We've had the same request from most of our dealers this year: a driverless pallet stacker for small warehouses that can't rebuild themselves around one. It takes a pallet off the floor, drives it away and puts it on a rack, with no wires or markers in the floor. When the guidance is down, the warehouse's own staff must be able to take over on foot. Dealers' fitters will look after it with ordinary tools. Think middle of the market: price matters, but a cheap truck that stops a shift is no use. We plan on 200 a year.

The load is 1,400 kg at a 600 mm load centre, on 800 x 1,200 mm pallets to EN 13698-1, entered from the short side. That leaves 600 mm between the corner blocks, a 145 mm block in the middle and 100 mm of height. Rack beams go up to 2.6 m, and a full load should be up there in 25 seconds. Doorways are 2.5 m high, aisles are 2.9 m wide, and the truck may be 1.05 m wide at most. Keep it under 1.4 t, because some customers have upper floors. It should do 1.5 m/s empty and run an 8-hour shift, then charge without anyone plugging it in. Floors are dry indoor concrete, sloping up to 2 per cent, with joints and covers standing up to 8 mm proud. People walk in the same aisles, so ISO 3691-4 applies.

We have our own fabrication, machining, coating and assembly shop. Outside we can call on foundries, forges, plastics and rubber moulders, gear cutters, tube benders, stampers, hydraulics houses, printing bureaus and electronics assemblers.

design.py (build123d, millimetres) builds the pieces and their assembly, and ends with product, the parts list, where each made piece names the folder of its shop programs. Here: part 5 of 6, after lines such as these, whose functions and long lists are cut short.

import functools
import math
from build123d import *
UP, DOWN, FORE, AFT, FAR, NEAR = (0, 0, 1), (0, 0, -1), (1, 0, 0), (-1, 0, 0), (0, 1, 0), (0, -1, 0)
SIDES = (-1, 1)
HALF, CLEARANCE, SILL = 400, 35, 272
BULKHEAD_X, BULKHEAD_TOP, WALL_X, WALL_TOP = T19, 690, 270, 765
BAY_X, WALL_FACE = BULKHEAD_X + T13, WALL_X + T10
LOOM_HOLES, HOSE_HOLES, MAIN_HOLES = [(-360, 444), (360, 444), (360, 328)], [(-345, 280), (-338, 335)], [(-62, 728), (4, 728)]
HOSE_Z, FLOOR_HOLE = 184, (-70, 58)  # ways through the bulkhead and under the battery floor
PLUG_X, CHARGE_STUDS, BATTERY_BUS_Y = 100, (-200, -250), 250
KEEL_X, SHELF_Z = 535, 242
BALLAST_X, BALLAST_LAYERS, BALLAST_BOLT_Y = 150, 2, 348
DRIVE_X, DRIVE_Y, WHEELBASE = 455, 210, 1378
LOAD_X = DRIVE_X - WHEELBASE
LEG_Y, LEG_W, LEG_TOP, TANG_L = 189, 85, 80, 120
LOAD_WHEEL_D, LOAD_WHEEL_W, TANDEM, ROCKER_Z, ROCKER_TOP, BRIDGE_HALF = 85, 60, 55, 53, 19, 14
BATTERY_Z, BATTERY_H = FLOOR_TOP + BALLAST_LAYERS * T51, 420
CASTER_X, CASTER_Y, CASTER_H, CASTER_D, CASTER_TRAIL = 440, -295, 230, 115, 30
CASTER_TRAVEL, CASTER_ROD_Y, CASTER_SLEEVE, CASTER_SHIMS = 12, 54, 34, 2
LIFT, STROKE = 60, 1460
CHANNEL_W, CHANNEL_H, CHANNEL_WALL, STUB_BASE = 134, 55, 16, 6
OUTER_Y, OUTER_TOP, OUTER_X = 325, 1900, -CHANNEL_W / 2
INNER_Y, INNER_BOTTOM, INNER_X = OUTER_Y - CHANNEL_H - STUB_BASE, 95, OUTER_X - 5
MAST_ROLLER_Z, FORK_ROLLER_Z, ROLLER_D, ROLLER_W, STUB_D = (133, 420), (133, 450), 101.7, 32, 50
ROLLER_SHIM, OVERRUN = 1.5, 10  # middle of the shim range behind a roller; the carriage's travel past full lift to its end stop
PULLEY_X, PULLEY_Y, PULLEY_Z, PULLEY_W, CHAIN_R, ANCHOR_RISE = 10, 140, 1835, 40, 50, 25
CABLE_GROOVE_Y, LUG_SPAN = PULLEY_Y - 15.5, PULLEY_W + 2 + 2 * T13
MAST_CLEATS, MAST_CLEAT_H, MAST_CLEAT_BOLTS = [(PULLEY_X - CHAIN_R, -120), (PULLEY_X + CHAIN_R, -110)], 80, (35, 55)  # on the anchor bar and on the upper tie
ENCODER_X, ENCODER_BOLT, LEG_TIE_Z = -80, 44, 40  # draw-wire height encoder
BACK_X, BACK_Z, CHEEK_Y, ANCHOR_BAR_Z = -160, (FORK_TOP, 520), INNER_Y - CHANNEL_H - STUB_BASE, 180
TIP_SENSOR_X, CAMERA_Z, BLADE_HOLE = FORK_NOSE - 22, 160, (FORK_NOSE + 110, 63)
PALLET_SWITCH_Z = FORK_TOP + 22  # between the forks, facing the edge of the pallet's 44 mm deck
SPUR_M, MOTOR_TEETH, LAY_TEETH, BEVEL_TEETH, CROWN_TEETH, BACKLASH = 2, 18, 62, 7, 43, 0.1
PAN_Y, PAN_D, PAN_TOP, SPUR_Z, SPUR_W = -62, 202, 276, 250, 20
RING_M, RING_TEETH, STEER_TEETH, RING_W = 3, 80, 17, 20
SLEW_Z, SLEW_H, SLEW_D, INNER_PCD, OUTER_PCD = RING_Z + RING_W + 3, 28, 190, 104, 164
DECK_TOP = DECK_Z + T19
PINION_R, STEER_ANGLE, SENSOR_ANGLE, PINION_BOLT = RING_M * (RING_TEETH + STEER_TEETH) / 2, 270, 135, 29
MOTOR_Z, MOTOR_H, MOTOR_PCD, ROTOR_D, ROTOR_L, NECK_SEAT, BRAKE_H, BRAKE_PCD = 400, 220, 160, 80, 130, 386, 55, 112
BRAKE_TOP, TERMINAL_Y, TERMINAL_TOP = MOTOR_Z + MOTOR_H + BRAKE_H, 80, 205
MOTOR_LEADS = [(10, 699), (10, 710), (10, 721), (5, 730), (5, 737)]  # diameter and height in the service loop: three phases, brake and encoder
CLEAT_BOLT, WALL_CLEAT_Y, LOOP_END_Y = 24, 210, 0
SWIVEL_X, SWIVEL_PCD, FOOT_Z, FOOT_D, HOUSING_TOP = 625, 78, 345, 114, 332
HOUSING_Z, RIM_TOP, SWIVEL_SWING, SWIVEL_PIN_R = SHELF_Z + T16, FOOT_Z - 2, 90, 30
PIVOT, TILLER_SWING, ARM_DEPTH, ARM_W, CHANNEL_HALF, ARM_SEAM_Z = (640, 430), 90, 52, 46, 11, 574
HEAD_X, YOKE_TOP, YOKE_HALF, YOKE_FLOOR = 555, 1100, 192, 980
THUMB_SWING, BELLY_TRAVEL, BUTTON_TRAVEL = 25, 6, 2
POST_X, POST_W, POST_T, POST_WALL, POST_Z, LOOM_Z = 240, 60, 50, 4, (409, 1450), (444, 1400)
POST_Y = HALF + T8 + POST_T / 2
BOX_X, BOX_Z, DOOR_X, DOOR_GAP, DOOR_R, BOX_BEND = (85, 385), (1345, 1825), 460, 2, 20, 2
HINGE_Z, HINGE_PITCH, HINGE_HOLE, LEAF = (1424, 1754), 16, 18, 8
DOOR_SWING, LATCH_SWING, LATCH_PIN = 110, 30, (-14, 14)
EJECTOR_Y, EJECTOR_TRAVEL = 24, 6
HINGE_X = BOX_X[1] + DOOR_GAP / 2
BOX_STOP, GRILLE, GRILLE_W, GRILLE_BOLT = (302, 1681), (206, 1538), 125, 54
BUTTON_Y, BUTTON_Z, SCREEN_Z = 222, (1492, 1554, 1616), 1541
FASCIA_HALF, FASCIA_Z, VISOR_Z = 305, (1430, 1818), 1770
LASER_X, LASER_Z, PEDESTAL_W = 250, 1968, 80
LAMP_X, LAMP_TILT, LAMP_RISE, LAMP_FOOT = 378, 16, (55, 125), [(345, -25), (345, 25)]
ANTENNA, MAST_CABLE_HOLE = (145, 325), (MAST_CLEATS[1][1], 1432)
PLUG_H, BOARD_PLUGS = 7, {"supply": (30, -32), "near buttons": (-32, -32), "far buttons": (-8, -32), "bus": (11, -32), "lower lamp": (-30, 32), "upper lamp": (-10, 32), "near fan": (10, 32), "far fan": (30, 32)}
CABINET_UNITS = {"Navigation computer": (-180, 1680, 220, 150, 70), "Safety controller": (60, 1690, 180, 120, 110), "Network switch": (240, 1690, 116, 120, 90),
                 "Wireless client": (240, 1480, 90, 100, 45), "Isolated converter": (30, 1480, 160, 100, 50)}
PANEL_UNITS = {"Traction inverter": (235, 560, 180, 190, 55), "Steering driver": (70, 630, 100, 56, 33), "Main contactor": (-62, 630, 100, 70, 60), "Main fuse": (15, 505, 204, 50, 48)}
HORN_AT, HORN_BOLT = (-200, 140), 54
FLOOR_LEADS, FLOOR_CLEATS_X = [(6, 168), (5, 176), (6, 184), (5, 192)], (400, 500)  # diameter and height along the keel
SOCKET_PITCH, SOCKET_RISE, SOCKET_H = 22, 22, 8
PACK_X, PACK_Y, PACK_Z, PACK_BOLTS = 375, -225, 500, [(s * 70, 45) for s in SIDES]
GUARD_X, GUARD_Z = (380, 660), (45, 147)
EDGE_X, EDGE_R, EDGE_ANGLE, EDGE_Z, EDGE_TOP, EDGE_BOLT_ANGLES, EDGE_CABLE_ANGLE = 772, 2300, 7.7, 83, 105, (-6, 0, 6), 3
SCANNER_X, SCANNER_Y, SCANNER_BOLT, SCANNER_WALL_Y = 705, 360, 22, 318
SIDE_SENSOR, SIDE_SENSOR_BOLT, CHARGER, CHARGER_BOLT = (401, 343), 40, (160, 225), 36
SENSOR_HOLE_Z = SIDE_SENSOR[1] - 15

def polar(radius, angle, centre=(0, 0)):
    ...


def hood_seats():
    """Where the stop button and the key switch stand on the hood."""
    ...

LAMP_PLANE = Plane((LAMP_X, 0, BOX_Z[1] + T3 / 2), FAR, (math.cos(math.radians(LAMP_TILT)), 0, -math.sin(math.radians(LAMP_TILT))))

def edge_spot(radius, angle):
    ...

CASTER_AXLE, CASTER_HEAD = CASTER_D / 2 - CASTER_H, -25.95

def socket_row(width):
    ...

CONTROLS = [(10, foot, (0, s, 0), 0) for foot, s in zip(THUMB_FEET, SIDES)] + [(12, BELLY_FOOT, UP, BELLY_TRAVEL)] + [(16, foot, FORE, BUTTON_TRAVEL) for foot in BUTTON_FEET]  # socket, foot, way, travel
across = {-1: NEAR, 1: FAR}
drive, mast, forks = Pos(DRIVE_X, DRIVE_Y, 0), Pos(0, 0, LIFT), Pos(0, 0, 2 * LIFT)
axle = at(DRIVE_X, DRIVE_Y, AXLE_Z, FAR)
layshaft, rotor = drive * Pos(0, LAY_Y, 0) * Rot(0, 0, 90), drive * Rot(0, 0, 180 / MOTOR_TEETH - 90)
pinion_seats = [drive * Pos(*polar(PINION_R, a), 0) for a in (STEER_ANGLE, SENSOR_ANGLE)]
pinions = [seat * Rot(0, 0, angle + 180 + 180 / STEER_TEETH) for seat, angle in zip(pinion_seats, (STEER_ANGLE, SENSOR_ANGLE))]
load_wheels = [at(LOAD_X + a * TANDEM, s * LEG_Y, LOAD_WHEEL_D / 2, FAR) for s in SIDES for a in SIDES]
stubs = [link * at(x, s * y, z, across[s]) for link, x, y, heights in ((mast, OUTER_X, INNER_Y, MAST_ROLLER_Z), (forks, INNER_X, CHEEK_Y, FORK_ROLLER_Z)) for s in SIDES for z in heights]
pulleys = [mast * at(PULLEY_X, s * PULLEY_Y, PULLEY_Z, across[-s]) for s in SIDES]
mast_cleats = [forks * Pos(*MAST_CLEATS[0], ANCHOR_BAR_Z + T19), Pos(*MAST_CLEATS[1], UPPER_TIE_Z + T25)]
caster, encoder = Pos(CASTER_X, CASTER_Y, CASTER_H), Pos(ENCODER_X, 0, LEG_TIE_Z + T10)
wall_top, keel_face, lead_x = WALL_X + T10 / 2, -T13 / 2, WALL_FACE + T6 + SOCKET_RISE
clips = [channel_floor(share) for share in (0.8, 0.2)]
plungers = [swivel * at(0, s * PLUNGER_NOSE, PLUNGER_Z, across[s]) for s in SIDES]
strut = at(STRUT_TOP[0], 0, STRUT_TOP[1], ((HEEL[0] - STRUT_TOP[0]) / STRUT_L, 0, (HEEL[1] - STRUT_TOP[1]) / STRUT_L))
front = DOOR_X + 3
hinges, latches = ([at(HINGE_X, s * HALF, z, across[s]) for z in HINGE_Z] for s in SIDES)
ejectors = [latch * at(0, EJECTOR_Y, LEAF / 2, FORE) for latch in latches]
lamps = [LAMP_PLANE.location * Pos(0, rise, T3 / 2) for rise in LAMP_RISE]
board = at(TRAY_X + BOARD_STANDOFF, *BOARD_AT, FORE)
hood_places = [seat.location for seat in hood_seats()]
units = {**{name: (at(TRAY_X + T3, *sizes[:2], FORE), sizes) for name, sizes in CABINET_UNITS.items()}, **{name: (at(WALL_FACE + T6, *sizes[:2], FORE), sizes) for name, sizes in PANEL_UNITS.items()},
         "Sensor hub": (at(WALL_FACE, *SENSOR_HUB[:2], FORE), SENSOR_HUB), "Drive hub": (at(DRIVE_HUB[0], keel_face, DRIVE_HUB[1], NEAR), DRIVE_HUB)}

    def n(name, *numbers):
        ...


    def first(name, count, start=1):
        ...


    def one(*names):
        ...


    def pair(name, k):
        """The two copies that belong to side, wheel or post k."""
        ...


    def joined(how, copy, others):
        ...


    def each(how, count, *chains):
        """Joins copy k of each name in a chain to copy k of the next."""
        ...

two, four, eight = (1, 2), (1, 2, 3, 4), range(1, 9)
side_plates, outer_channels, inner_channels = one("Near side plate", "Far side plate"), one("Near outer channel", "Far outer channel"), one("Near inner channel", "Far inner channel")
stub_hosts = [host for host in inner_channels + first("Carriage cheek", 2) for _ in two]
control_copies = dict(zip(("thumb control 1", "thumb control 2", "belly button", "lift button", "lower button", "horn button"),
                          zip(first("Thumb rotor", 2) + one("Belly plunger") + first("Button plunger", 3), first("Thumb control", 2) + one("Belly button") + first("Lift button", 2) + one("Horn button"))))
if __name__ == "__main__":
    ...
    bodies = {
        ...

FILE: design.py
        "tiller foot": one("Swivel shaft", "Swivel circlip", "Swivel stop pin", "Clevis base", "Foot cover", "Tiller pin", "Tiller circlip", "Gas spring pin", "Tiller stop pin", "Tiller stop", "Tiller sensor rotor", "Rotor set screw")
        + [c for name in ("Clevis cheek", "Foot cover screw, nylon patch", "Swivel bearing inner") for c in first(name, 2)],
        "tiller": one("Tiller arm", "Heel pin", "Head back shell", "Head front shell", "Tiller switch module") + first("Head screw", 4)
        + [c for name in ("Tiller bush", "Tiller cable clip", "Head lug screw", "Module screw") for c in first(name, 2)],
        **{name: list(copies) for name, copies in control_copies.items()},
        **{f"plunger pin {k}": n("Plunger pin", k) for k in two},
        "gas spring tube": one("Gas spring tube"),
        "gas spring rod": one("Gas spring rod"),
        "door": one("Door", "Fascia", "Touch screen", "Touch screen glass", "Obstacle camera") + [c for name in ("Door cap", "Camera screw", "Door leaf", "Latch keeper") for c in first(name, 2)]
        + first("Push button", 6) + first("Button nut", 6, 4) + first("Screen screw", 4) + first("Door screw, thread lock", 8),
        **{f"latch hook {k}": n("Latch hook", k) for k in two},
        **{f"latch ejector {k}": n("Latch ejector", k) for k in two},
    }

    # Frames are MAG fillet welds; cabinet and door seams are TIG.
    # Bought bushes, seals, dowels, bearing cones, clinch nuts and the brake hub grip by their own fits and are drawn at nominal size
    joins = [
        *[j for plate in side_plates for j in joined("weld", plate, one("Bulkhead", "Middle wall", "Battery floor", "Skirt"))],
        *joined("weld", "Middle wall-1", one("Keel", "Drive plate", "Caster plate", "Battery floor") + first("Leg bar", 2)),
        *joined("weld", "Keel-1", one("Drive plate", "Tiller shelf")), *joined("weld", "Bulkhead-1", one("Battery floor") + first("Leg bar", 2)),
        ["Drive plate-1", "Far side plate-1", "weld"], ["Caster plate-1", "Near side plate-1", "weld"], ["Tiller shelf-1", "Skirt-1", "weld"],
        *[j for k in two for host in (f"Leg bar-{k}", f"Leg bridge-{k}") for j in joined("weld", host, pair("Leg cheek", k))],
        *joined("weld", "Battery floor-1", first("Leg bar", 2)), *joined("weld", "Leg tie-1", first("Leg bar", 2)), *each("weld", 2, ("Leg bar", "Leg sole")),
        *joined("press", "Middle wall-1", first("Wall bush", 7) + n("Frame bush", 4)), *joined("press", "Bulkhead-1", first("Frame bush", 3)), ["Battery plug-1", "Battery-1", "press"],
        *each("press", 4, ("Rocker bush", "Rocker plate")),
        *[j for k in four for j in joined("press", f"Load axle-{k}", pair("Rocker plate", (k + 1) // 2) + pair("Load bearing inner", k)) + joined("press", f"Load wheel-{k}", pair("Load bearing outer", k))],

        *joined("press", "Gear case-1", first("Lid dowel", 2) + one("Shaft seal", "Wheel bearing cup", "Pinion bearing cup")),
        ["Wheel bearing cup-2", "Gear case cover-1", "press"], ["Layshaft bearing cup-1", "Gear case lid-1", "press"], ["Drive tyre-1", "Wheel hub-1", "press"],
        *joined("press", "Wheel shaft-1", first("Wheel bearing cone", 2)), *joined("press", "Bevel pinion-1", one("Pinion bearing cone", "Layshaft bearing cone")),
        ["Pinion circlip-1", "Steering motor shaft-1", "snap"], ["Pinion circlip-2", "Steering encoder shaft-1", "snap"],
        *joined("press", "Traction rotor-1", one("Motor pinion", "Brake disc")), ["Steering stop peg-1", "Ring gear-1", "press"], *joined("press", "Drive plate-1", first("Steering stop pin", 2)),

        *[j for k, channel in zip(two, outer_channels) for j in joined("weld", channel, first("Mast tie", 2) + one("Upper tie") + n("Mast wing", k) + n("Cylinder seat", k) + n("Cylinder sleeve", k))],
        *each("weld", 2, ("Cylinder seat", "Mast wing"), ("Cylinder base", "Cylinder barrel", "Cylinder collar")), *each("press", 2, ("Rod wiper", "Cylinder gland")),
        *[j for channel in inner_channels for j in joined("weld", channel, one("Mast head", "Inner tie"))], *joined("weld", "Mast head-1", first("Pulley lug", 4)),
        *[j for k in two for j in joined("press", f"Chain pulley-{k}", pair("Pulley bearing outer", k))], *each("snap", 2, ("Pulley pin", "Pulley circlip")),
        *[[f"Roller stub-{k}", host, "weld"] for k, host in zip(eight, stub_hosts)], *each("press", 8, ("Mast roller inner", "Roller stub", "Thrust pad")),
        *joined("weld", "Carriage plate-1", first("Carriage cheek", 2) + one("Anchor bar") + first("Fork blade", 4) + first("Fork shell", 2)), *joined("weld", "Anchor bar-1", first("Carriage cheek", 2)),
        *[j for k in two for host in (f"Fork shell-{k}", f"Fork tip-{k}") for j in joined("weld", host, pair("Fork blade", k))], *each("weld", 2, ("Fork tip", "Fork shell", "Fork conduit")),

        *joined("glue", "Hood-1", first("Hood bracket", 2)), *joined("glue", "Battery lid-1", first("Lid bracket", 2)),
        *each("press", 2, ("Lid catch", "Lid bracket")), *each("snap", 2, ("Lid catch", "Lid stud")),
        *joined("weld", "Clevis base-1", first("Clevis cheek", 2) + one("Swivel shaft")), *joined("weld", "Tiller stop-1", first("Clevis cheek", 2)),
        *[j for cheek in first("Clevis cheek", 2) for j in joined("press", cheek, one("Gas spring pin", "Tiller stop pin"))],
        *joined("press", "Swivel housing-1", first("Swivel bearing outer", 2) + one("Slot cover")), ["Swivel circlip-1", "Swivel shaft-1", "snap"], ["Swivel stop pin-1", "Clevis base-1", "press"],
        ["Tiller circlip-1", "Tiller pin-1", "snap"], *joined("glue", "Tiller arm-1", first("Tiller cable clip", 2)),
        *joined("press", "Tiller arm-1", first("Tiller bush", 2) + one("Heel pin")), *[[cap, socket, "snap"] for socket, cap in control_copies.values()],

        *each("weld", 2, ("Post foot", "Post", "Post shelf")), *each("press", 2, ("Post cap", "Post", "Access plug")),
        *[j for k in two for host in (f"Post-{k}", f"Post shelf-{k}") for j in joined("weld", host, pair("Post gusset", k))],
        *joined("weld", "Cabinet wrap-1", first("Cabinet side", 2) + one("Roof beam")), *joined("weld", "Roof beam-1", first("Cabinet side", 2)),
        *joined("weld", "Door-1", first("Door cap", 2)), *joined("weld", "Pedestal tube-1", first("Pedestal plate", 2)),
        *joined("snap", "Cabinet wrap-1", first("Grommet", 3)), ["Tray grommet-1", "Cabinet tray-1", "snap"],
        *[[f"Loom bush-{k}", host, "press"] for k, host in zip(four, side_plates + first("Cabinet side", 2))],
        *joined("press", "Cabinet wrap-1", first("Roof nut", 6) + first("Tray standoff", 4)), *joined("press", "Cabinet tray-1", first("Board standoff", 4) + first("Tray nut", 16)),
        *[j for k in two for j in joined("press", f"Cabinet side-{k}", first("Hinge nut", 4, 4 * k - 3))],
        *joined("weld", "Guard base-1", first("Guard side", 2) + first("Scanner wall", 2) + one("Guard bar")), *each("weld", 2, ("Scanner wall", "Scanner roof", "Guard side")), *joined("press", "Charging block-1", first("Charging contact", 2)),
    ]

    def hinge(name, on, moves, place, axis, **more):
        return {"name": name, "type": "hinge", "on": on, "moves": moves, "at": list(place.position if isinstance(place, Location) else place), "axis": list(axis), **more}

    def slide(name, on, moves, place, axis, travel, **more):
        return hinge(name, on, moves, place, axis, range=travel, **more) | {"type": "slide"}

    travel = [-LIFT, STROKE - LIFT]
    steer_ratio, bevel_ratio, spur_ratio = RING_TEETH / STEER_TEETH, CROWN_TEETH / BEVEL_TEETH, LAY_TEETH / MOTOR_TEETH
    joints = [
        hinge("steering", "chassis", "drive unit", (DRIVE_X, DRIVE_Y, SLEW_Z + SLEW_H / 2), UP, range=[-90, 90]),
        hinge("traction", "drive unit", "drive wheel", axle, FAR),
        hinge("layshaft", "drive unit", "layshaft", layshaft * Pos(0, 0, SPUR_Z), UP),
        hinge("traction rotor", "drive unit", "traction rotor", rotor * Pos(0, 0, MOTOR_Z), UP),
        hinge("steering pinion", "chassis", "steering pinion", pinions[0] * Pos(0, 0, DECK_TOP), UP),
        hinge("encoder pinion", "chassis", "encoder pinion", pinions[1] * Pos(0, 0, DECK_TOP), UP),
        slide("lift", "chassis", "inner mast", (OUTER_X, 0, LIFT + sum(MAST_ROLLER_Z) / 2), UP, travel),
        slide("forks", "inner mast", "carriage", (INNER_X, 0, 2 * LIFT + sum(FORK_ROLLER_Z) / 2), UP, travel),
        *[hinge(f"mast roller {k}", "inner mast" if k < 5 else "carriage", f"mast roller {k}", stub * Pos(0, 0, STUB_BASE + ROLLER_SHIM + ROLLER_W / 2), FAR) for k, stub in zip(eight, stubs)],
        *[hinge(f"chain pulley {k}", "inner mast", f"chain pulley {k}", place, FAR) for k, place in zip(two, pulleys)],
        *[hinge(f"rocker {k}", "chassis", f"rocker {k}", (LOAD_X, s * LEG_Y, ROCKER_Z), FAR, range=[-5, 5], holds_by="load") for k, s in zip(two, SIDES)],  # they tip over bumps, so both wheels share the load
        *[hinge(f"load wheel {k}", f"rocker {(k + 1) // 2}", f"load wheel {k}", place, FAR) for k, place in zip(four, load_wheels)],
        hinge("caster swivel", "chassis", "caster fork", caster * Pos(0, 0, -22), UP),
        slide("caster spring", "caster fork", "caster slide", caster * Pos(-CASTER_TRAIL, 0, CASTER_AXLE), UP, [0, CASTER_TRAVEL]),  # it gives way over a bump, so the drive wheel keeps its load
        hinge("caster wheel", "caster slide", "caster wheel", caster * Pos(-CASTER_TRAIL, 0, CASTER_AXLE), FAR),
        hinge("tiller swivel", "chassis", "tiller foot", (SWIVEL_X, 0, HOUSING_TOP - 30), UP, range=[-SWIVEL_SWING, SWIVEL_SWING], holds_by=["Plunger pin-1", "Swivel shaft-1"]),  # the detent holds it straight with 2 N m
        *[slide(f"plunger pin {k}", "chassis", f"plunger pin {k}", place, across[s], [0, 2.2]) for k, s, place in zip(two, SIDES, plungers)],
        hinge("tiller", "tiller foot", "tiller", (PIVOT[0], 0, PIVOT[1]), FAR, range=[0, TILLER_SWING], holds_by="hand"),  # the gas spring swings it back up
        *[slide(name, "tiller", name, foot, -Vector(way), [0, stroke], holds_by=["Tiller switch module-1", copies[0]]) if stroke else
          hinge(name, "tiller", name, foot, FAR, range=[-THUMB_SWING, THUMB_SWING], holds_by=["Tiller switch module-1", copies[0]]) for (name, copies), (_, foot, way, stroke) in zip(control_copies.items(), CONTROLS)],
        hinge("gas spring eye", "tiller foot", "gas spring tube", strut, FAR),
        slide("gas spring", "gas spring tube", "gas spring rod", strut * Pos(0, 0, 78), Plane(strut).z_dir, [-52, 0]),
        *[hinge(f"latch {k}", "chassis", f"latch hook {k}", place * Pos(LATCH_PIN[0], 0, LATCH_PIN[1]), UP, range=[0, LATCH_SWING], holds_by=n("Door latch", k) + n("Latch hook", k)) for k, place in zip(two, latches)],
        *[slide(f"latch ejector {k}", "chassis", f"latch ejector {k}", place, FORE, [0, EJECTOR_TRAVEL]) for k, place in zip(two, ejectors)],
        hinge("door", "chassis", "door", (HINGE_X, -HALF - LEAF, sum(HINGE_Z) / 2), DOWN, range=[0, DOOR_SWING], after={f"latch {k}": LATCH_SWING for k in two}, holds_by=one("Hinge leaf", "Door leaf")),
    ]

    # ------------------------------------------------------------ order of assembly

    def step(copies, way=None, travel=60):
        return {"put": [copies] if isinstance(copies, str) else copies, **({"from": list(way), "travel": travel} if way else {})}

    def group(name, *steps):
        return {"group": name, "steps": list(steps)}

    def sided(name, count, travel=40, inward=False):
        """Half of the copies from the near side, half from the far one."""
        return [step(first(name, count // 2, 1 + k * count // 2), across[-s if inward else s], travel) for k, s in enumerate(SIDES)]

    def roller_steps(k, s):
        return [step(n("Roller shim", k), across[s], 40), step(n("Mast roller inner", k) + n("Mast roller", k), across[s], 40), step(n("Thrust pad", k), across[s], 25)]

    def steering_steps(k, name):
        return [group(name, step(one(name, name + " shaft")), step(n("Steering pinion", k), DOWN, 50), step(n("Pinion circlip", k), DOWN, 10)),
                step(f"@{name}", UP, 480), step(first("Steering unit screw", 4, 4 * k - 3), UP, 430)]

    def anchor_steps(k):
        return [group(f"anchor {k}", step(n("Chain anchor", k)), step(n("Anchor lock nut", k), DOWN, 65)), step(f"@anchor {k}", UP, 65), step(n("Anchor nut", k), DOWN, 45)]

    def bearing(name, k):
        return n(f"{name} inner", k) + n(f"{name} outer", k)

    sides, stub_sides = list(zip(two, SIDES)), list(zip(eight, (-1, -1, 1, 1) * 2))
    lamp_way = LAMP_PLANE.z_dir
    hood_ways = [seat.z_dir for seat in hood_seats()]
    order = [
        step("Bulkhead-1"), step(first("Leg bar", 2), DOWN, 60), step(first("Leg sole", 2), DOWN, 20), step("Leg tie-1", UP), step("Battery floor-1", UP, 640), step("Middle wall-1", FORE), step("Keel-1", FORE), step("Drive plate-1", UP), step("Caster plate-1", FORE),
        step("Tiller shelf-1", UP), step(n("Leg cheek", 1, 3), UP), step(n("Leg cheek", 2, 4), UP), step(first("Leg bridge", 2), UP, 20),
        step("Near side plate-1", NEAR), step("Far side plate-1", FAR), step("Skirt-1", FORE, 220), step(first("Steering stop pin", 2), UP, 50), step(first("Lid stud", 2) + first("Lid rest", 2), UP, 30),
        step(first("Wall bush", 7), AFT, 20), {"put": first("Frame bush", 2), "path": [[25, 0, 0], [0, 0, 600]]}, step(n("Frame bush", 3, 4), FORE, 25), *sided("Side plate screw", 2, 15), step("Height encoder-1", UP), step(first("Height encoder screw", 2), UP, 25),
        *[step(n("Loom bush", k), across[-side], 25) for k, side in sides],
        *[group(f"wheel {k}", step(n("Load wheel", k)), step(n("Load axle", k), FAR, 90), step(bearing("Load bearing", 2 * k - 1), NEAR, 40), step(bearing("Load bearing", 2 * k), FAR, 40),
                step(n("Wheel shim", 2 * k - 1), NEAR, 20), step(n("Wheel shim", 2 * k), FAR, 20)) for k in four],
        *[s for k, side in sides for s in (
            group(f"tandem {k}", step(n("Rocker plate", 2 * k - 1)), step(n("Rocker bush", 2 * k - 1), NEAR, 20), step(f"@wheel {2 * k - 1}", FAR, 20), step(f"@wheel {2 * k}", FAR, 20),
                  step(n("Rocker plate", 2 * k), FAR, 20), step(n("Rocker bush", 2 * k), FAR, 20)),
            step(f"@tandem {k}", DOWN, 80), step(n("Rocker pin", k), across[side], 120), step(pair("Rocker set screw, thread lock", k), UP, 25))],
        step("Horn-1", FORE, 20), step(first("Horn screw", 2), FORE, 25),
        step("Caster shim-2", DOWN), step("Caster shim-1", DOWN), step(one("Caster top", "Caster fork", "Caster slide", "Caster wheel") + first("Caster spring", 2), DOWN, 240), step(first("Caster screw, thread lock", 4), DOWN, 240),

        # The taper roller bearings are separable: each cup is pressed into its bare seat and each cone onto its shaft, so no force passes through rollers or gears.
        group("layshaft", step("Bevel pinion-1"), step("Pinion bearing cone-1", DOWN, 60), step("Layshaft gear-1", UP, 50), step("Layshaft bearing cone-1", UP, 20)),
        group("lid", step("Gear case lid-1"), step("Layshaft shim-2", DOWN, 25), step("Layshaft bearing cup-1", DOWN, 25)),
        group("cover", step("Gear case cover-1"), step("Wheel bearing shim-2", FAR, 40), step("Wheel bearing cup-2", FAR, 40),
              {"put": ["Cover O-ring-1"], "in_place": "opened"}, step("Oil plug-1", NEAR, 20)),  # O-rings are stretched over their spigots, not opened
        group("wheel", step("Wheel hub-1"), step("Drive tyre-1", FAR, 100)),
        group("gearbox", step("Gear case-1"), step("Oil plug-2", NEAR, 20), step("Shaft seal-1", NEAR, 110), step("Wheel bearing shim-1", NEAR, 110), step("Wheel bearing cup-1", NEAR, 110),
              step("Layshaft shim-1", UP, 100), step("Pinion bearing cup-1", UP, 100), step("Wheel shaft-1", FAR, 130), step("Wheel bearing cone-1", NEAR, 110),
              *[{"put": n("Crown key", k), "path": [[-6 * side, 0, 0], [0, -90, 0]]} for k, side in sides], step("@layshaft", UP, 130), step("Crown wheel-1", NEAR, 90), step("Wheel bearing cone-2", NEAR, 30),
              step("Shaft end washer-1", NEAR, 20), step("Shaft end screw, thread lock-1", NEAR, 40), step("@cover", NEAR, 50), step(first("Cover screw", 6), NEAR, 30),
              step(first("Lid dowel", 2), UP, 20), step("@lid", UP, 30), step(first("Lid screw", 6), UP, 40),  # the lid goes on with flange sealant
              step("Ring gear-1", UP, 20), step("Steering stop peg-1", UP, 20), step("@wheel", FAR, 90), step(first("Wheel bolt, thread lock", 5), FAR, 50)),
        step(one("Slewing ring inner", "Slewing ring outer"), DOWN, 330), step(first("Slewing ring screw", 8), UP, 45), step("@gearbox", DOWN, 330), step("Motor neck-1", UP, 60), step(first("Neck screw", 8), UP, 120),
        *steering_steps(2, "Steering encoder"),
        step("Sensor hub-1", FORE), step("Power panel-1", FORE, 20), step(first("Panel screw, thread lock", 4), FORE, 25), step(one(*PANEL_UNITS), FORE, 20), step(first("Panel unit screw", 14), FORE, 430),
        step(one("Drive hub") + first("Floor cleat", 2), NEAR, 20), {"put": first("Drive hub screw", 4), "path": [[0, -45, 0], [0, 0, 520]]}, step(first("Cleat screw", 4, 5), NEAR, 25), step("Wall cleat-1", FORE, 20), step(first("Cleat screw", 2, 3), FORE, 25),
        *steering_steps(1, "Steering motor"),
        group("traction motor", step(one("Traction motor", "Traction rotor")), step("Motor pinion-1", DOWN, 30), step(one("Brake", "Brake disc"), UP, 30), step(first("Brake screw", 3), UP, 75),
              step("Motor cleat-1", UP, 20), step(first("Cleat screw", 2), UP, 25)),
        step("@traction motor", UP, 170), step(first("Motor screw", 4), UP, 30),

        group("outer mast", step("Near outer channel-1"), step(first("Mast tie", 2) + one("Upper tie"), FORE), step("Far outer channel-1", AFT), *sided("Cylinder seat", 2), *sided("Cylinder sleeve", 2), *sided("Mast wing", 2, 90)),
        {"put": ["@outer mast"], "path": [[-3, 0, 0], [0, 0, 720]]}, *[{"put": first(name, 8), "path": [[40, 0, 0], [0, 0, 700]]} for name in ("Mast lock washer", "Mast bolt")],
        *[s for k, side in sides for s in (
            group(f"ram {k}", step(n("Piston rod", k)), step(n("Piston", k), DOWN, 20), step(n("Piston screw, thread lock", k), DOWN, 70)),
            group(f"gland {k}", step(n("Cylinder gland", k)), {"put": n("Gland O-ring", k), "in_place": "opened"}, step(n("Rod seal", k), UP, 30), step(n("Rod wiper", k), UP, 15)),
            group(f"cylinder {k}", step(n("Cylinder barrel", k)), step(n("Cylinder base", k), DOWN, 20), step(n("Cylinder collar", k), UP, 30), step(f"@ram {k}", UP, 1500), step(f"@gland {k}", UP, 210),
                  step(n("Bleed seal", k), AFT, 15), step(n("Bleed screw", k), AFT, 15)),
            step(f"@cylinder {k}", UP, 1220), step(n("Sleeve set screw", k), AFT, 20), step(n("Port seal", k), DOWN, 10), step(n("Burst valve", k), DOWN, 20))],
        group("inner mast", step("Near inner channel-1"), step("Inner tie-1", FAR), step("Far inner channel-1", FAR), step("Mast head-1", UP), step(first("Pulley lug", 4), DOWN, 20),
              *[step(n("Roller stub", k), across[s], 20) for k, s in stub_sides[:4]], *[x for k, s in stub_sides[:4] for x in roller_steps(k, s)]),
        step("@inner mast", UP, 1800), step(first("Rod screw, thread lock", 2), UP, 60),
        *[group(f"shell {k}", step(n("Fork shell", k)), step(n("Fork conduit", k), DOWN, 40)) for k in two],
        group("carriage", step("Carriage plate-1"), step("Anchor bar-1", FORE), step(first("Carriage cheek", 2), FORE), step(first("Fork blade", 4), AFT), *[{"put": [f"@shell {k}"], "path": [[-70, 0, 0], [0, 0, 70]]} for k in two],
              step(first("Fork tip", 2), UP, 20), step("Draw wire end-1", DOWN, 20),
              *[step(n("Roller stub", k), across[s], 20) for k, s in stub_sides[4:]], *[x for k, s in stub_sides[4:] for x in roller_steps(k, s)],
              *anchor_steps(1), *anchor_steps(2), step(first("Fork tip sensor", 2), DOWN, 20), step(first("Tip sensor screw", 4), DOWN, 20),
              step(one("Pallet camera", "Pallet switch"), AFT), step(first("Carriage sensor screw", 4), AFT, 20), step("Mast cleat-1", UP, 20), step(pair("Mast cleat screw", 1), UP, 20)),
        step("@carriage", UP, 1850), step(first("Carriage stop screw, thread lock", 2), AFT, 35),
        *[s for k, side in sides for s in (
            group(f"pulley {k}", step(n("Chain pulley", k)), step(bearing("Pulley bearing", 2 * k - 1), across[side], 25), step(n("Pulley spacer", k), across[-side], 30), step(bearing("Pulley bearing", 2 * k), across[-side], 25)),
            step(f"@pulley {k}", DOWN, 110), step(pair("Pulley shim", k), DOWN, 70), step(n("Pulley pin", k), across[-side], 80), step(n("Pulley circlip", k), across[side], 10))],
        *anchor_steps(3), *anchor_steps(4), step("Mast cleat-2", UP, 20), step(pair("Mast cleat screw", 2), UP, 20),
        step("Mast shield-1", FORE, 10), step(first("Shield sleeve", 6), FORE, 10), step(first("Shield screw", 6), FORE, 20),
        step("Power pack-1", UP, 520), step(first("Power pack screw", 2), FORE, 40),
        step("Ballast plate-1", UP, 700), step("Ballast plate-2", UP, 650), step("Battery-1", UP, 600), step(first("Battery bolt", 2), UP, 130), step("Battery plug-1", UP, 180),

        group("swivel housing", step("Swivel housing-1"), step(bearing("Swivel bearing", 1), DOWN, 25), step(bearing("Swivel bearing", 2), UP, 25)),
        step("@swivel housing", UP, 40), step(first("Swivel housing screw", 4), UP, 30),
        group("hood", step("Hood-1"), step(first("Hood bracket", 2), DOWN, 30), step("Emergency stop button-1", hood_ways[0]), step("Key switch-1", hood_ways[1]),
              *[step(n("Hood button nut", k), -way, 50) for k, way in zip(two, hood_ways)]),
        step("@hood", UP, 560), step(first("Hood screw", 2), AFT, 30), step("Slot cover-1", UP, 30),
        group("tiller arm", step("Tiller arm-1"), *sided("Tiller bush", 2, 25), step(first("Tiller cable clip", 2), AFT), step(one("Gas spring tube", "Gas spring rod"), AFT), step("Heel pin-1", NEAR, 50)),
        group("tiller", step("Clevis base-1"), step("Swivel shaft-1", DOWN, 20), step(first("Clevis cheek", 2), UP, 20), step("Tiller stop-1", FORE, 30), step("Swivel stop pin-1", DOWN, 20), step("@tiller arm", UP, 190),
              step(one("Tiller pin", "Gas spring pin", "Tiller stop pin"), NEAR, 70),
              step("Tiller circlip-1", FAR, 10), step("Foot cover-1", AFT, 130), step(first("Foot cover screw, nylon patch", 2), AFT, 25), step("Head back shell-1", AFT), step(first("Head lug screw", 2), AFT, 45),
              step(one("Tiller switch module") + [socket for socket, _ in control_copies.values()], FORE), step(first("Module screw", 2), AFT, 20),
              step("Head front shell-1", FORE, 70), step(first("Head screw", 4), AFT, 45), *sided("Thumb control", 2, 30), step("Belly button-1", UP, 30), step(first("Lift button", 2) + one("Horn button"), FORE, 40)),
        step("@tiller", UP, 140), *[{"put": n("Swivel plunger", k) + n("Plunger pin", k), "path": [[0, 40 * side, 0], [0, 0, -280]]} for k, side in sides],
        step("Swivel circlip-1", DOWN, 35), step(one("Tiller angle sensor", "Tiller sensor rotor"), DOWN, 35), step(first("Tiller sensor screw", 2), DOWN, 20), step("Rotor set screw-1", NEAR, 15),
        group("battery lid", step("Battery lid-1"), step(first("Lid bracket", 2), DOWN, 30), step(first("Lid catch", 2), DOWN, 20)), step("@battery lid", UP, 120),

        *[s for k, side in sides for s in (
            group(f"post {k}", step(n("Post", k)), step(n("Post foot", k), across[-side]), step(n("Post shelf", k), across[-side]), step(pair("Post gusset", k), DOWN), step(n("Post cap", k), UP, 20),
                  step(n("Access plug", k), across[side], 15)),
            step(f"@post {k}", across[side], 160))], *sided("Post screw, thread lock", 16, 25),
        group("tray", step("Cabinet tray-1"), step(first("Board standoff", 4) + first("Tray nut", 16), AFT, 20), step("Tray grommet-1", FORE, 15), step(one(*CABINET_UNITS, "Interface board"), FORE), step(first("Cabinet unit screw", 16) + first("Board screw", 4), FORE, 20)),
        group("laser", step("Pedestal tube-1"), step("Pedestal plate-1", DOWN), step("Pedestal plate-2", UP), step(first("Laser shim", 4), UP, 10), step(one("Navigation laser", "Navigation laser window"), UP), step(first("Laser screw, thread lock", 4), DOWN, 20)),
        group("lamps", step("Lamp bracket-1"), *[step(n("Blue spot lamp", k) + n("Blue spot lens", k), lamp_way) for k in two], step(first("Lamp screw, thread lock", 4), -lamp_way, 20)),
        group("cabinet", step("Cabinet wrap-1"), step(first("Roof nut", 6), DOWN, 15), step("Roof beam-1", DOWN, 30), *sided("Cabinet side", 2), *sided("Hinge nut", 8, 15, True), step(first("Tray standoff", 4), AFT, 20),
              step("Grommet-1", FORE, 15), step(n("Grommet", 2, 3), DOWN, 40),
              step("@tray", FORE, 320), step(first("Tray screw", 4), FORE, 20), step("Antenna-1", UP), step("Button nut-3", DOWN, 50),
              step("@laser", UP), step("@lamps", UP), step(first("Roof screw, thread lock", 6), UP, 20)),
        step("@cabinet", FORE, 330), step(first("Cabinet screw, thread lock", 4), UP, 20), *[step(n("Loom bush", k + 2), across[-side], 25) for k, side in sides],
        *sided("Filter fan", 2, 50), *sided("Filter fan screw", 8, 15, True), *sided("Stop button collar", 2, 15), step("Emergency stop button-2", NEAR), step("Emergency stop button-3", FAR), *sided("Button nut", 2, 50, True),
        group("door", step("Door-1"), step("Door cap-1", DOWN), step("Door cap-2", UP), step("Fascia-1", FORE), step(first("Push button", 6), FORE), step(first("Button nut", 6, 4), AFT, 50),
              step(one("Touch screen", "Touch screen glass"), FORE), step("Obstacle camera-1", FORE), step(first("Screen screw", 4) + first("Camera screw", 2), AFT, 20),
              *[step(n("Hinge leaf", k) + n("Door leaf", k), NEAR) for k in two], step(first("Latch keeper", 2), FAR), *sided("Door screw, thread lock", 8, 15, True)),
        step("@door", FORE, 80), *[step(n("Door latch", k) + n("Latch hook", k) + n("Latch ejector", k), FAR, 20) for k in two], *sided("Hinge screw", 8, 20),

        group("guard", step("Guard base-1"), step(first("Guard side", 2) + first("Scanner wall", 2) + one("Guard bar"), UP), step(first("Scanner roof", 2), UP), step("Safety edge-1", FORE), step(first("Edge screw", 3)[:1], (*polar(-1, -6), 0), 25),
              step("Edge screw-2", AFT, 25), step("Edge screw-3", (*polar(-1, 6), 0), 25), *sided("Safety scanner", 2, 90), step(first("Scanner screw", 4), DOWN, 20)),
        step("@guard", FORE, 340), *sided("Guard screw, thread lock", 8, 25), *sided("Side sensor", 2), *sided("Side sensor screw", 4, 20),
        step(one("Charging block") + first("Charging contact", 2), NEAR), step(first("Charging block screw", 2), NEAR, 40),
    ]

    # ------------------------------------------------------------ cables, hoses and chains

    def lay(d, finish, *way, radius=None):
        """Straight runs joined by round bends. Among the corners, a name is the body that carries those after it, and a number their bend radius."""
        body, corners, radius = "chassis", [], radius or 3.5 * d
        for item in way:
            if isinstance(item, str):
                body = item
            elif isinstance(item, int):
                radius = item
            else:
                corners.append((body, Vector(item), radius))
        heads = [(b[1] - a[1]).normalized() for a, b in zip(corners, corners[1:])]
        points = [(*corners[0][:2], heads[0])]
        for (body, corner, radius), before, after in zip(corners[1:], heads, heads[1:]):
            half = math.radians(before.get_angle(after)) / 2
            crown = [(body, corner + (after - before).normalized() * radius * (1 / math.cos(half) - 1), (before + after).normalized())] if half > 0.5 else []
            points += [(body, corner - before * radius * math.tan(half), before), *crown, (body, corner + after * radius * math.tan(half), after)]
        points.append((*corners[-1][:2], heads[-1]))
        return {"d": d, "finish": finish, "through": [[b, list(p), list(h)] for k, (b, p, h) in enumerate(points) if not k or (p - points[k - 1][1]).length > 1]}

    def socket(name, k, edge):
        """Socket k of a unit's upper (1) or lower (-1) row."""
        place, (_, _, width, height, _) = units[name]
        return (place * Pos(socket_row(width)[k], edge * (height / 2 + SOCKET_H), SOCKET_RISE)).position

    def out(name, k, edge, straight, ahead=0):
        """From a socket straight out, then so far forward."""
        start = socket(name, k, edge)
        return [start, start + (0, 0, edge * straight), *[start + (ahead, 0, edge * straight)] * bool(ahead)]

    def into(*place):
        return out(*place)[::-1]

    def to_board(plug, ahead):
        seat = (board * Pos(*BOARD_PLUGS[plug], 1.6 + PLUG_H)).position
        return [seat + (ahead, 0, 0), seat]

    def up_post(s, shift):
        """Through the side plate, up inside the post and into the cabinet."""
        x = POST_X + shift
        return [(x, s * (POST_Y - 73 + 1.6 * shift), LOOM_Z[0]), (x, s * POST_Y, LOOM_Z[0]), (x, s * POST_Y, LOOM_Z[1]), (x, 323 if s > 0 else -183, LOOM_Z[1])]

    def service_loop(k, x, y, start):
        """Lead k from the motor to the cleat on its brake, and on to the cleat on the wall. Between the two it hangs free in a flat loop 490 long, which bends as the drive steers and never twists."""
        z, bend = MOTOR_LEADS[k][1], int((DRIVE_X - lead_x) / 2)
        on_motor = [(drive * Pos(*p)).position for p in ((x, y, start), (x, y, z), (0, 30, z), (0, -10, z))]
        return ["drive unit", *on_motor, "chassis", bend, (DRIVE_X, LOOP_END_Y, z), (lead_x, LOOP_END_Y, z), int(3.5 * MOTOR_LEADS[k][0]), (lead_x, WALL_CLEAT_Y - 10, z)]

    def over_keel(k, x, y):
        """Across the drive plate, each lead at a height of its own, and down into upper socket k of the drive hub."""
        way = into("Drive hub", k, 1, 20 + 7 * k)
        return [(x, y, way[0].Z), (x, 12, way[0].Z), *way]

    def along_keel(k):
        """Through both floor cleats to lower socket k of the sensor hub."""
        z, end = FLOOR_LEADS[k][1], socket("Sensor hub", k, -1)
        return [(FLOOR_CLEATS_X[1] + 30 + 8 * k, keel_face - 8, z), (FLOOR_CLEATS_X[0] - 30, keel_face - 8, z), (end.X, end.Y, z), end]

    def past_hinge(lane, z_door, z_cabinet):
        """A loop that hangs beside the door's hinges."""
        y, low = 10 * lane - 372, BOX_Z[0] + 30
        return [(430, y, z_door), (430, y, low), "chassis", (345, y, low), (345, y, z_cabinet)]

    def over_pulley(y):
        top = PULLEY_Z + LIFT + CHAIN_R
        return ["inner mast", CHAIN_R, (PULLEY_X + CHAIN_R, y, top), (PULLEY_X - CHAIN_R, y, top)]

    PLUS, MINUS, TWIN, PHASE, SIGNAL, DATA, HOSE = "red rubber", "black rubber", "blue rubber", "orange rubber", "grey rubber", "green rubber", "black rubber"  # TWIN has a plus and a minus core
    stud_z, raised, gap_x = BATTERY_Z + BATTERY_H + 20, 2 * LIFT, WALL_X - 10
    plug_z, box_top, chain_end = stud_z + 9, MOTOR_Z + TERMINAL_TOP, ANCHOR_RISE + 33
    sensor_x, fork_z = BACK_X - 21, BLADE_HOLE[1] + raised
    over_cleat, under_cleat = [(cleat * Pos(0, 0, MAST_CLEAT_H + 5)).position for cleat in mast_cleats], (mast_cleats[0] * Pos(0, 0, MAST_CLEAT_H / 2)).position
    under_pulley = [(x, -CABLE_GROOVE_Y, PULLEY_Z + LIFT - CHAIN_R / 2) for x, _ in MAST_CLEATS]
    stop_end, key_end = ([place * Pos(0, 0, -z) for z in (45, 75)] for place in hood_places)

    # Rails
    #   B+ 24 V, 470 A peak, 70 mm2: battery with its 500 A fuse, plug under the lid, 500 A main contactor, fuse box. B- returns through the fuse box's bus and the plug.
    #   Branches, each with its return: inverter 250 A on 35 mm2 (250 A fuse), pump 190 A on 35 mm2 (200 A fuse), steering driver 30 A on 10 mm2 (40 A fuse).
    #   Aux 24 V, 20 A, 4 mm2: tapped ahead of the contactor, 20 A fuse, key relay, both leads up the far post to the isolated converter.
    #     Its 24 V 12 A feeds computer, safety controller, switch, wireless client, interface board, laser and obstacle camera by twin leads; hubs, sensors and screen take theirs through their bus cables.
    #   Charge 29 V, 100 A: contact block to the battery's charge port. Its relay leaves the contacts dead until the computer, which reads the charge over CAN, has docked.
    # Drivers and inputs
    #   Inverter: the traction motor's three phases. Steering driver: steering motor with its encoder. Fuse box: key switch.
    #   Drive hub: torque-off of inverter and steering driver, brake coil, the motor's encoder (repeated to the inverter), steering encoder, height encoder and horn; one bus cable to the sensor hub.
    #   Sensor hub: both scanners, safety edge, tiller head and angle sensor, hood stop button, pump contactor and lowering valve; one loom up the near post.
    #   Safety controller: that loom, side sensors and the two tower stop buttons. Any stop drops the main contactor, and by a second way takes the torque off and closes the brake.
    #     It picks the scanners' fields by speed and steering angle, sounds the horn before each start and while it runs forks first, and shuts the lowering valve if the forks stop sinking.
    #   Computer: CAN to the inverter and on to steering driver and battery; carriage sensors and screen. Switch: navigation laser, obstacle camera and wireless client.
    #   Interface board: blue lamps, fans and the six push buttons. Each side's cable has eight cores: three contacts, their ground, three button lamps and their 24 V.
    cables = [
        *[lay(16, colour, (PLUG_X + 30, y, plug_z), (PLUG_X + 58, y, plug_z), (PLUG_X + 132, y, z), (lead_x, y, z), end, radius=50)
          for (y, z), colour, end in zip(MAIN_HOLES, (PLUS, MINUS), (socket("Main contactor", 1, 1), socket("Main fuse", 3, 1)))],
        lay(16, PLUS, socket("Main contactor", 1, -1), socket("Main fuse", 0, 1)),
        lay(8, PLUS, socket("Main contactor", 2, -1), socket("Main fuse", 1, 1)),
        *[lay(12, colour, *out("Main fuse", 7 - k, -1, 55 + 14 * k), *into("Traction inverter", k, -1, 40 + 14 * k), radius=38 + 14 * k) for k, colour in enumerate((PLUS, MINUS))],
        *[lay(12, colour, *out("Main fuse", k, -1, 42), (x, -122, 430), (x, -122, 540), (x, PACK_Y + 82, 590), (x, PACK_Y + 82, PACK_Z + 120), radius=38) for k, colour, x in ((0, PLUS, PACK_X - 12), (1, MINUS, PACK_X + 12))],
        *[lay(7, colour, socket("Main fuse", 5 + k, 1), socket("Steering driver", k, -1)) for k, colour in enumerate((PLUS, MINUS))],
        lay(8, PHASE, *out("Steering driver", 2, -1, 30, 50), (DRIVE_X - 65, DRIVE_Y - PINION_R, 564), (DRIVE_X - 35, DRIVE_Y - PINION_R, 564)),
        lay(5, DATA, *out("Steering driver", 2, 1, 18), *into("Traction inverter", 0, 1, 21)),
        lay(5, DATA, (BALLAST_X, BATTERY_BUS_Y, stud_z), (BALLAST_X, BATTERY_BUS_Y, 690), (215, 345, 690), (215, 360, 456), (346, 360, 456), *into("Traction inverter", 5, -1, 23, 38)),
        lay(5, SIGNAL, *out("Main fuse", 2, 1, 22, 170), key_end[1].position, key_end[0].position),
        *[lay(9, colour, (x, -HALF, CHARGER[1]), (x, 32 - HALF, CHARGER[1]), (x, 32 - HALF, z), (BALLAST_X, y, z), (BALLAST_X, y, stud_z)) for x, y, z, colour in zip((170, 150), CHARGE_STUDS, (705, 690), (PLUS, MINUS))],

        # to the steered motor and round the drive hub
        *[lay(10, PHASE, *service_loop(k, 12 * k - 10, TERMINAL_Y, box_top), *into("Traction inverter", 4 + k, 1, MOTOR_LEADS[k][1] - socket("Traction inverter", 4, 1).Z)) for k in range(3)],
        *[lay(5, SIGNAL, *service_loop(k, *start), (lead_x, 245, MOTOR_LEADS[k][1]), (x, 245, MOTOR_LEADS[k][1]), *over_keel(k + 1, x, 245)) for k, start, x in ((3, (-42, 30, BRAKE_TOP), 347), (4, (-22, TERMINAL_Y, box_top), 354))],
        lay(5, SIGNAL, (pinion_seats[1] * Pos(0, -29, socket("Drive hub", 3, 1).Z + 41)).position, *over_keel(3, 352, 200)),
        lay(5, SIGNAL, *out("Traction inverter", 3, -1, 70), *over_keel(2, 338, 200)),
        lay(5, SIGNAL, *out("Steering driver", 1, 1, 18), (364, 50, 684), *over_keel(1, 364, 50)),
        lay(6, DATA, *out("Sensor hub", 3, 1, 22), (350, -39, 395), *into("Drive hub", 0, 1, 22)),
        lay(5, DATA, (encoder * Pos(0, -34, 45)).position, (encoder * Pos(0, FLOOR_HOLE[0], 45)).position, (ENCODER_X + 50, *FLOOR_HOLE), (WALL_FACE + 30, *FLOOR_HOLE), (385, -45, 150), *into("Drive hub", 0, -1, 40)),
        lay(5, TWIN, *out("Drive hub", 1, -1, 45), (407, -110, 215), (340, HORN_AT[0], 215), (WALL_FACE + 11, HORN_AT[0], 215), (WALL_FACE + 11, HORN_AT[0], HORN_AT[1] + 40)),

        # to the tower
        *[lay(5, colour, *out("Main fuse", 5 - k, -1, 82 + 7 * k), (300, 290 + 10 * k, 390 - 7 * k), (302 + 8 * k, 355.8 + 8.4 * k, 444), *up_post(1, 5.2 * k - 2.6), (238 + 6 * k, 240, 1380), *into("Isolated converter", 5 - 2 * k, -1, 42 + 7 * k))
          for k, colour in enumerate((PLUS, MINUS))],
        lay(5, DATA, *out("Traction inverter", 6, -1, 22), (322, 330, 432), (322, 372.5, 444), *up_post(1, 7.8), (172, -103, 1500), *into("Navigation computer", 7, -1, 24)),
        lay(5, SIGNAL, (SIDE_SENSOR[0], HALF, SENSOR_HOLE_Z), (SIDE_SENSOR[0], 366, SENSOR_HOLE_Z), (POST_X + 20, 356, SENSOR_HOLE_Z), *up_post(1, -7.8)[:3], (POST_X - 7.8, 150, LOOM_Z[1]), (190, 126, 1560), *into("Safety controller", 6, -1, 40)),
        lay(8, DATA, *out("Sensor hub", 0, 1, 50), (293, -140, 462), (293, -300, 462), (300, -358, 444), *up_post(-1, 0), (200, -60, 1572), *into("Safety controller", 0, -1, 45), radius=25),
        lay(5, SIGNAL, *out("Main contactor", 0, -1, 22), (300, -125, 560), (284, -128, 500), (284, -128, 437), (288, -300, 437), (295, -348, 436), (POST_X - 7.5, -348, 436), *up_post(-1, -7.5)[1:], (190, -50, 1545), (170, 16, 1580), *into("Safety controller", 1, -1, 42)),
        lay(5, SIGNAL, (SIDE_SENSOR[0], -HALF, SENSOR_HOLE_Z), (SIDE_SENSOR[0], -376, SENSOR_HOLE_Z), (SIDE_SENSOR[0], -376, 444), (POST_X + 7.5, -369, 444), *up_post(-1, 7.5)[1:], (230, -40, 1560), (170, 38, 1580), *into("Safety controller", 2, -1, 42)),

        # round the sensor hub
        lay(5, SIGNAL, *out("Sensor hub", 1, 1, 22, 100), (480, -130, 470), (500, -195, 550), (PACK_X + 82, PACK_Y + 30, 550), (PACK_X + 82, PACK_Y + 30, PACK_Z + 10)),
        lay(5, SIGNAL, *out("Sensor hub", 2, 1, 22, 115), (416, -40, 640), stop_end[1].position, stop_end[0].position),
        *[lay(6, DATA, (SCANNER_X, s * (SCANNER_Y - 36), GUARD_Z[0] + 10), (SCANNER_X, y, GUARD_Z[0] + 4), *along_keel(k)) for s, y, k in ((-1, -70, 0), (1, 0, 2))],

        lay(5, SIGNAL, *[(*edge_spot(EDGE_R - back, EDGE_CABLE_ANGLE), EDGE_Z) for back in (0, 40)], (720, -40, 60), *along_keel(1)),
        lay(5, DATA, (SWIVEL_X - 19, -23, SHELF_Z - 11), (590, -39, SHELF_Z - 11), *along_keel(3)),
        lay(5, DATA, "tiller", (HEAD_X - 11, 0, 1026), (HEAD_X - 11, 0, 985), *[(clips[0] * Pos(0, 0, 6)).position + (clips[0].position - clips[1].position) * share for share in (0.2, -1.2)], (645, 8, 480),
            "tiller foot", 15, (620, 8, 448), (620, 8, 424), (634, 8, 404), (634, 6, 388), (SWIVEL_X, 0, 370), (SWIVEL_X, 0, 195),
            "chassis", (SWIVEL_X, 62, 195), (SWIVEL_X, 62, SHELF_Z - 11), (SWIVEL_X, 30, SHELF_Z - 11)),

        # in the cabinet
        lay(6, TWIN, *out("Isolated converter", 0, 1, 22), *into("Navigation computer", 6, -1, 37)),
        lay(6, TWIN, *out("Isolated converter", 4, 1, 30), *into("Safety controller", 3, -1, 30)),
        lay(5, TWIN, *out("Isolated converter", 5, 1, 22), *into("Network switch", 0, -1, 62)),
        lay(5, TWIN, *out("Isolated converter", 4, -1, 56), *into("Wireless client", 0, -1, 56)),
        lay(5, TWIN, *out("Isolated converter", 0, -1, 25), (152, -150, 1397), *to_board("supply", 34)),
        lay(4, DATA, *out("Navigation computer", 3, -1, 30, 32), *to_board("bus", 36)),
        lay(5, DATA, socket("Network switch", 1, -1), socket("Wireless client", 0, 1)),
        lay(5, DATA, *out("Network switch", 0, 1, 50), *into("Navigation computer", 6, 1, 45)),
        lay(5, DATA, *out("Safety controller", 0, 1, 25), *into("Navigation computer", 7, 1, 20)),
        lay(6, DATA, *out("Network switch", 1, 1, 28, 80), (LASER_X, 3.2, 1786), (LASER_X, 3.2, LASER_Z)),
        lay(5, TWIN, *out("Isolated converter", 2, 1, 20, 128), (LASER_X, -3.2, 1700), (LASER_X, -3.2, LASER_Z)),
        lay(5, DATA, "door", (front, 0, VISOR_Z + 4), (430, 0, VISOR_Z + 4), *past_hinge(0, VISOR_Z + 4, 1792), *into("Network switch", 2, 1, 34, 100)),
        lay(5, TWIN, "door", (front, 0, VISOR_Z - 4), (422, 0, VISOR_Z - 4), *past_hinge(1, VISOR_Z - 4, 1585), *into("Isolated converter", 1, 1, 20, 150)),
        lay(4, MINUS, *out("Wireless client", 1, 1, 25, 100), (200, ANTENNA[1], 1610), (*ANTENNA, 1700), (*ANTENNA, BOX_Z[1] - 45)),
        *[lay(5, SIGNAL, *out("Safety controller", k, 1, 20, 110), (BOX_STOP[0], s * 300, BOX_STOP[1]), (BOX_STOP[0], s * (HALF - 43.5), BOX_STOP[1])) for s, k in ((-1, 1), (1, 6))],
        lay(6, DATA, "door", (front - 40, -40, SCREEN_Z), (396, -40, SCREEN_Z), (410, -40, 1458), *past_hinge(2, 1458, 1547), *into("Navigation computer", 5, -1, 50, 150)),
        *[lay(3, SIGNAL, "door", *[(front - back, s * BUTTON_Y, z) for back, z in ((45, low + 4), (65, low + 4), (65, high - 4), (45, high - 4))]) for s in SIDES for low, high in zip(BUTTON_Z, BUTTON_Z[1:])],
        *[lay(5, SIGNAL, "door", (front - 45, s * BUTTON_Y, BUTTON_Z[0] - 4), (395, s * BUTTON_Y, BUTTON_Z[0] - 4), (395, s * BUTTON_Y, z), *past_hinge(lane, z, z + 30), *to_board(plug, 70))
          for s, lane, z, plug in ((-1, 3, 1438, "near buttons"), (1, 4, 1420, "far buttons"))],
        *[lay(4, SIGNAL, (GRILLE[0] + 42, s * (HALF - 38), GRILLE[1] - 42), (GRILLE[0] + 54, s * 320, GRILLE[1] - 42), *to_board(plug, 140)) for s, plug in ((-1, "near fan"), (1, "far fan"))],
        *[lay(4, SIGNAL, *to_board(plug, 130)[::-1], (x, y, 1720), (x, y, BOX_Z[1] + 20), (lamp * Pos(0, 0, -24)).position, lamp.position)
          for plug, lamp, x, y in zip(("lower lamp", "upper lamp"), lamps, (LAMP_FOOT[0][0] + 13, LAMP_FOOT[0][0] + 7), (0, 0))],

        # on the mast and carriage
        lay(4, DATA, *out("Navigation computer", 2, -1, 50, 45), (167, *MAST_CABLE_HOLE), (PULLEY_X + CHAIN_R, *MAST_CABLE_HOLE), over_cleat[1],
            "inner mast", under_pulley[1], *over_pulley(-CABLE_GROOVE_Y), under_pulley[0],
            "carriage", over_cleat[0], 14, under_cleat, under_cleat + (-40, 0, 0), (sensor_x, 0, under_cleat.Z), (sensor_x, 0, CAMERA_Z + 26 + raised)),
        lay(4, SIGNAL, "carriage", (sensor_x, 54, CAMERA_Z + raised), (sensor_x, 84, CAMERA_Z + raised), *[(sensor_x + 8, y, PALLET_SWITCH_Z + raised) for y in (84, 20)], radius=20),
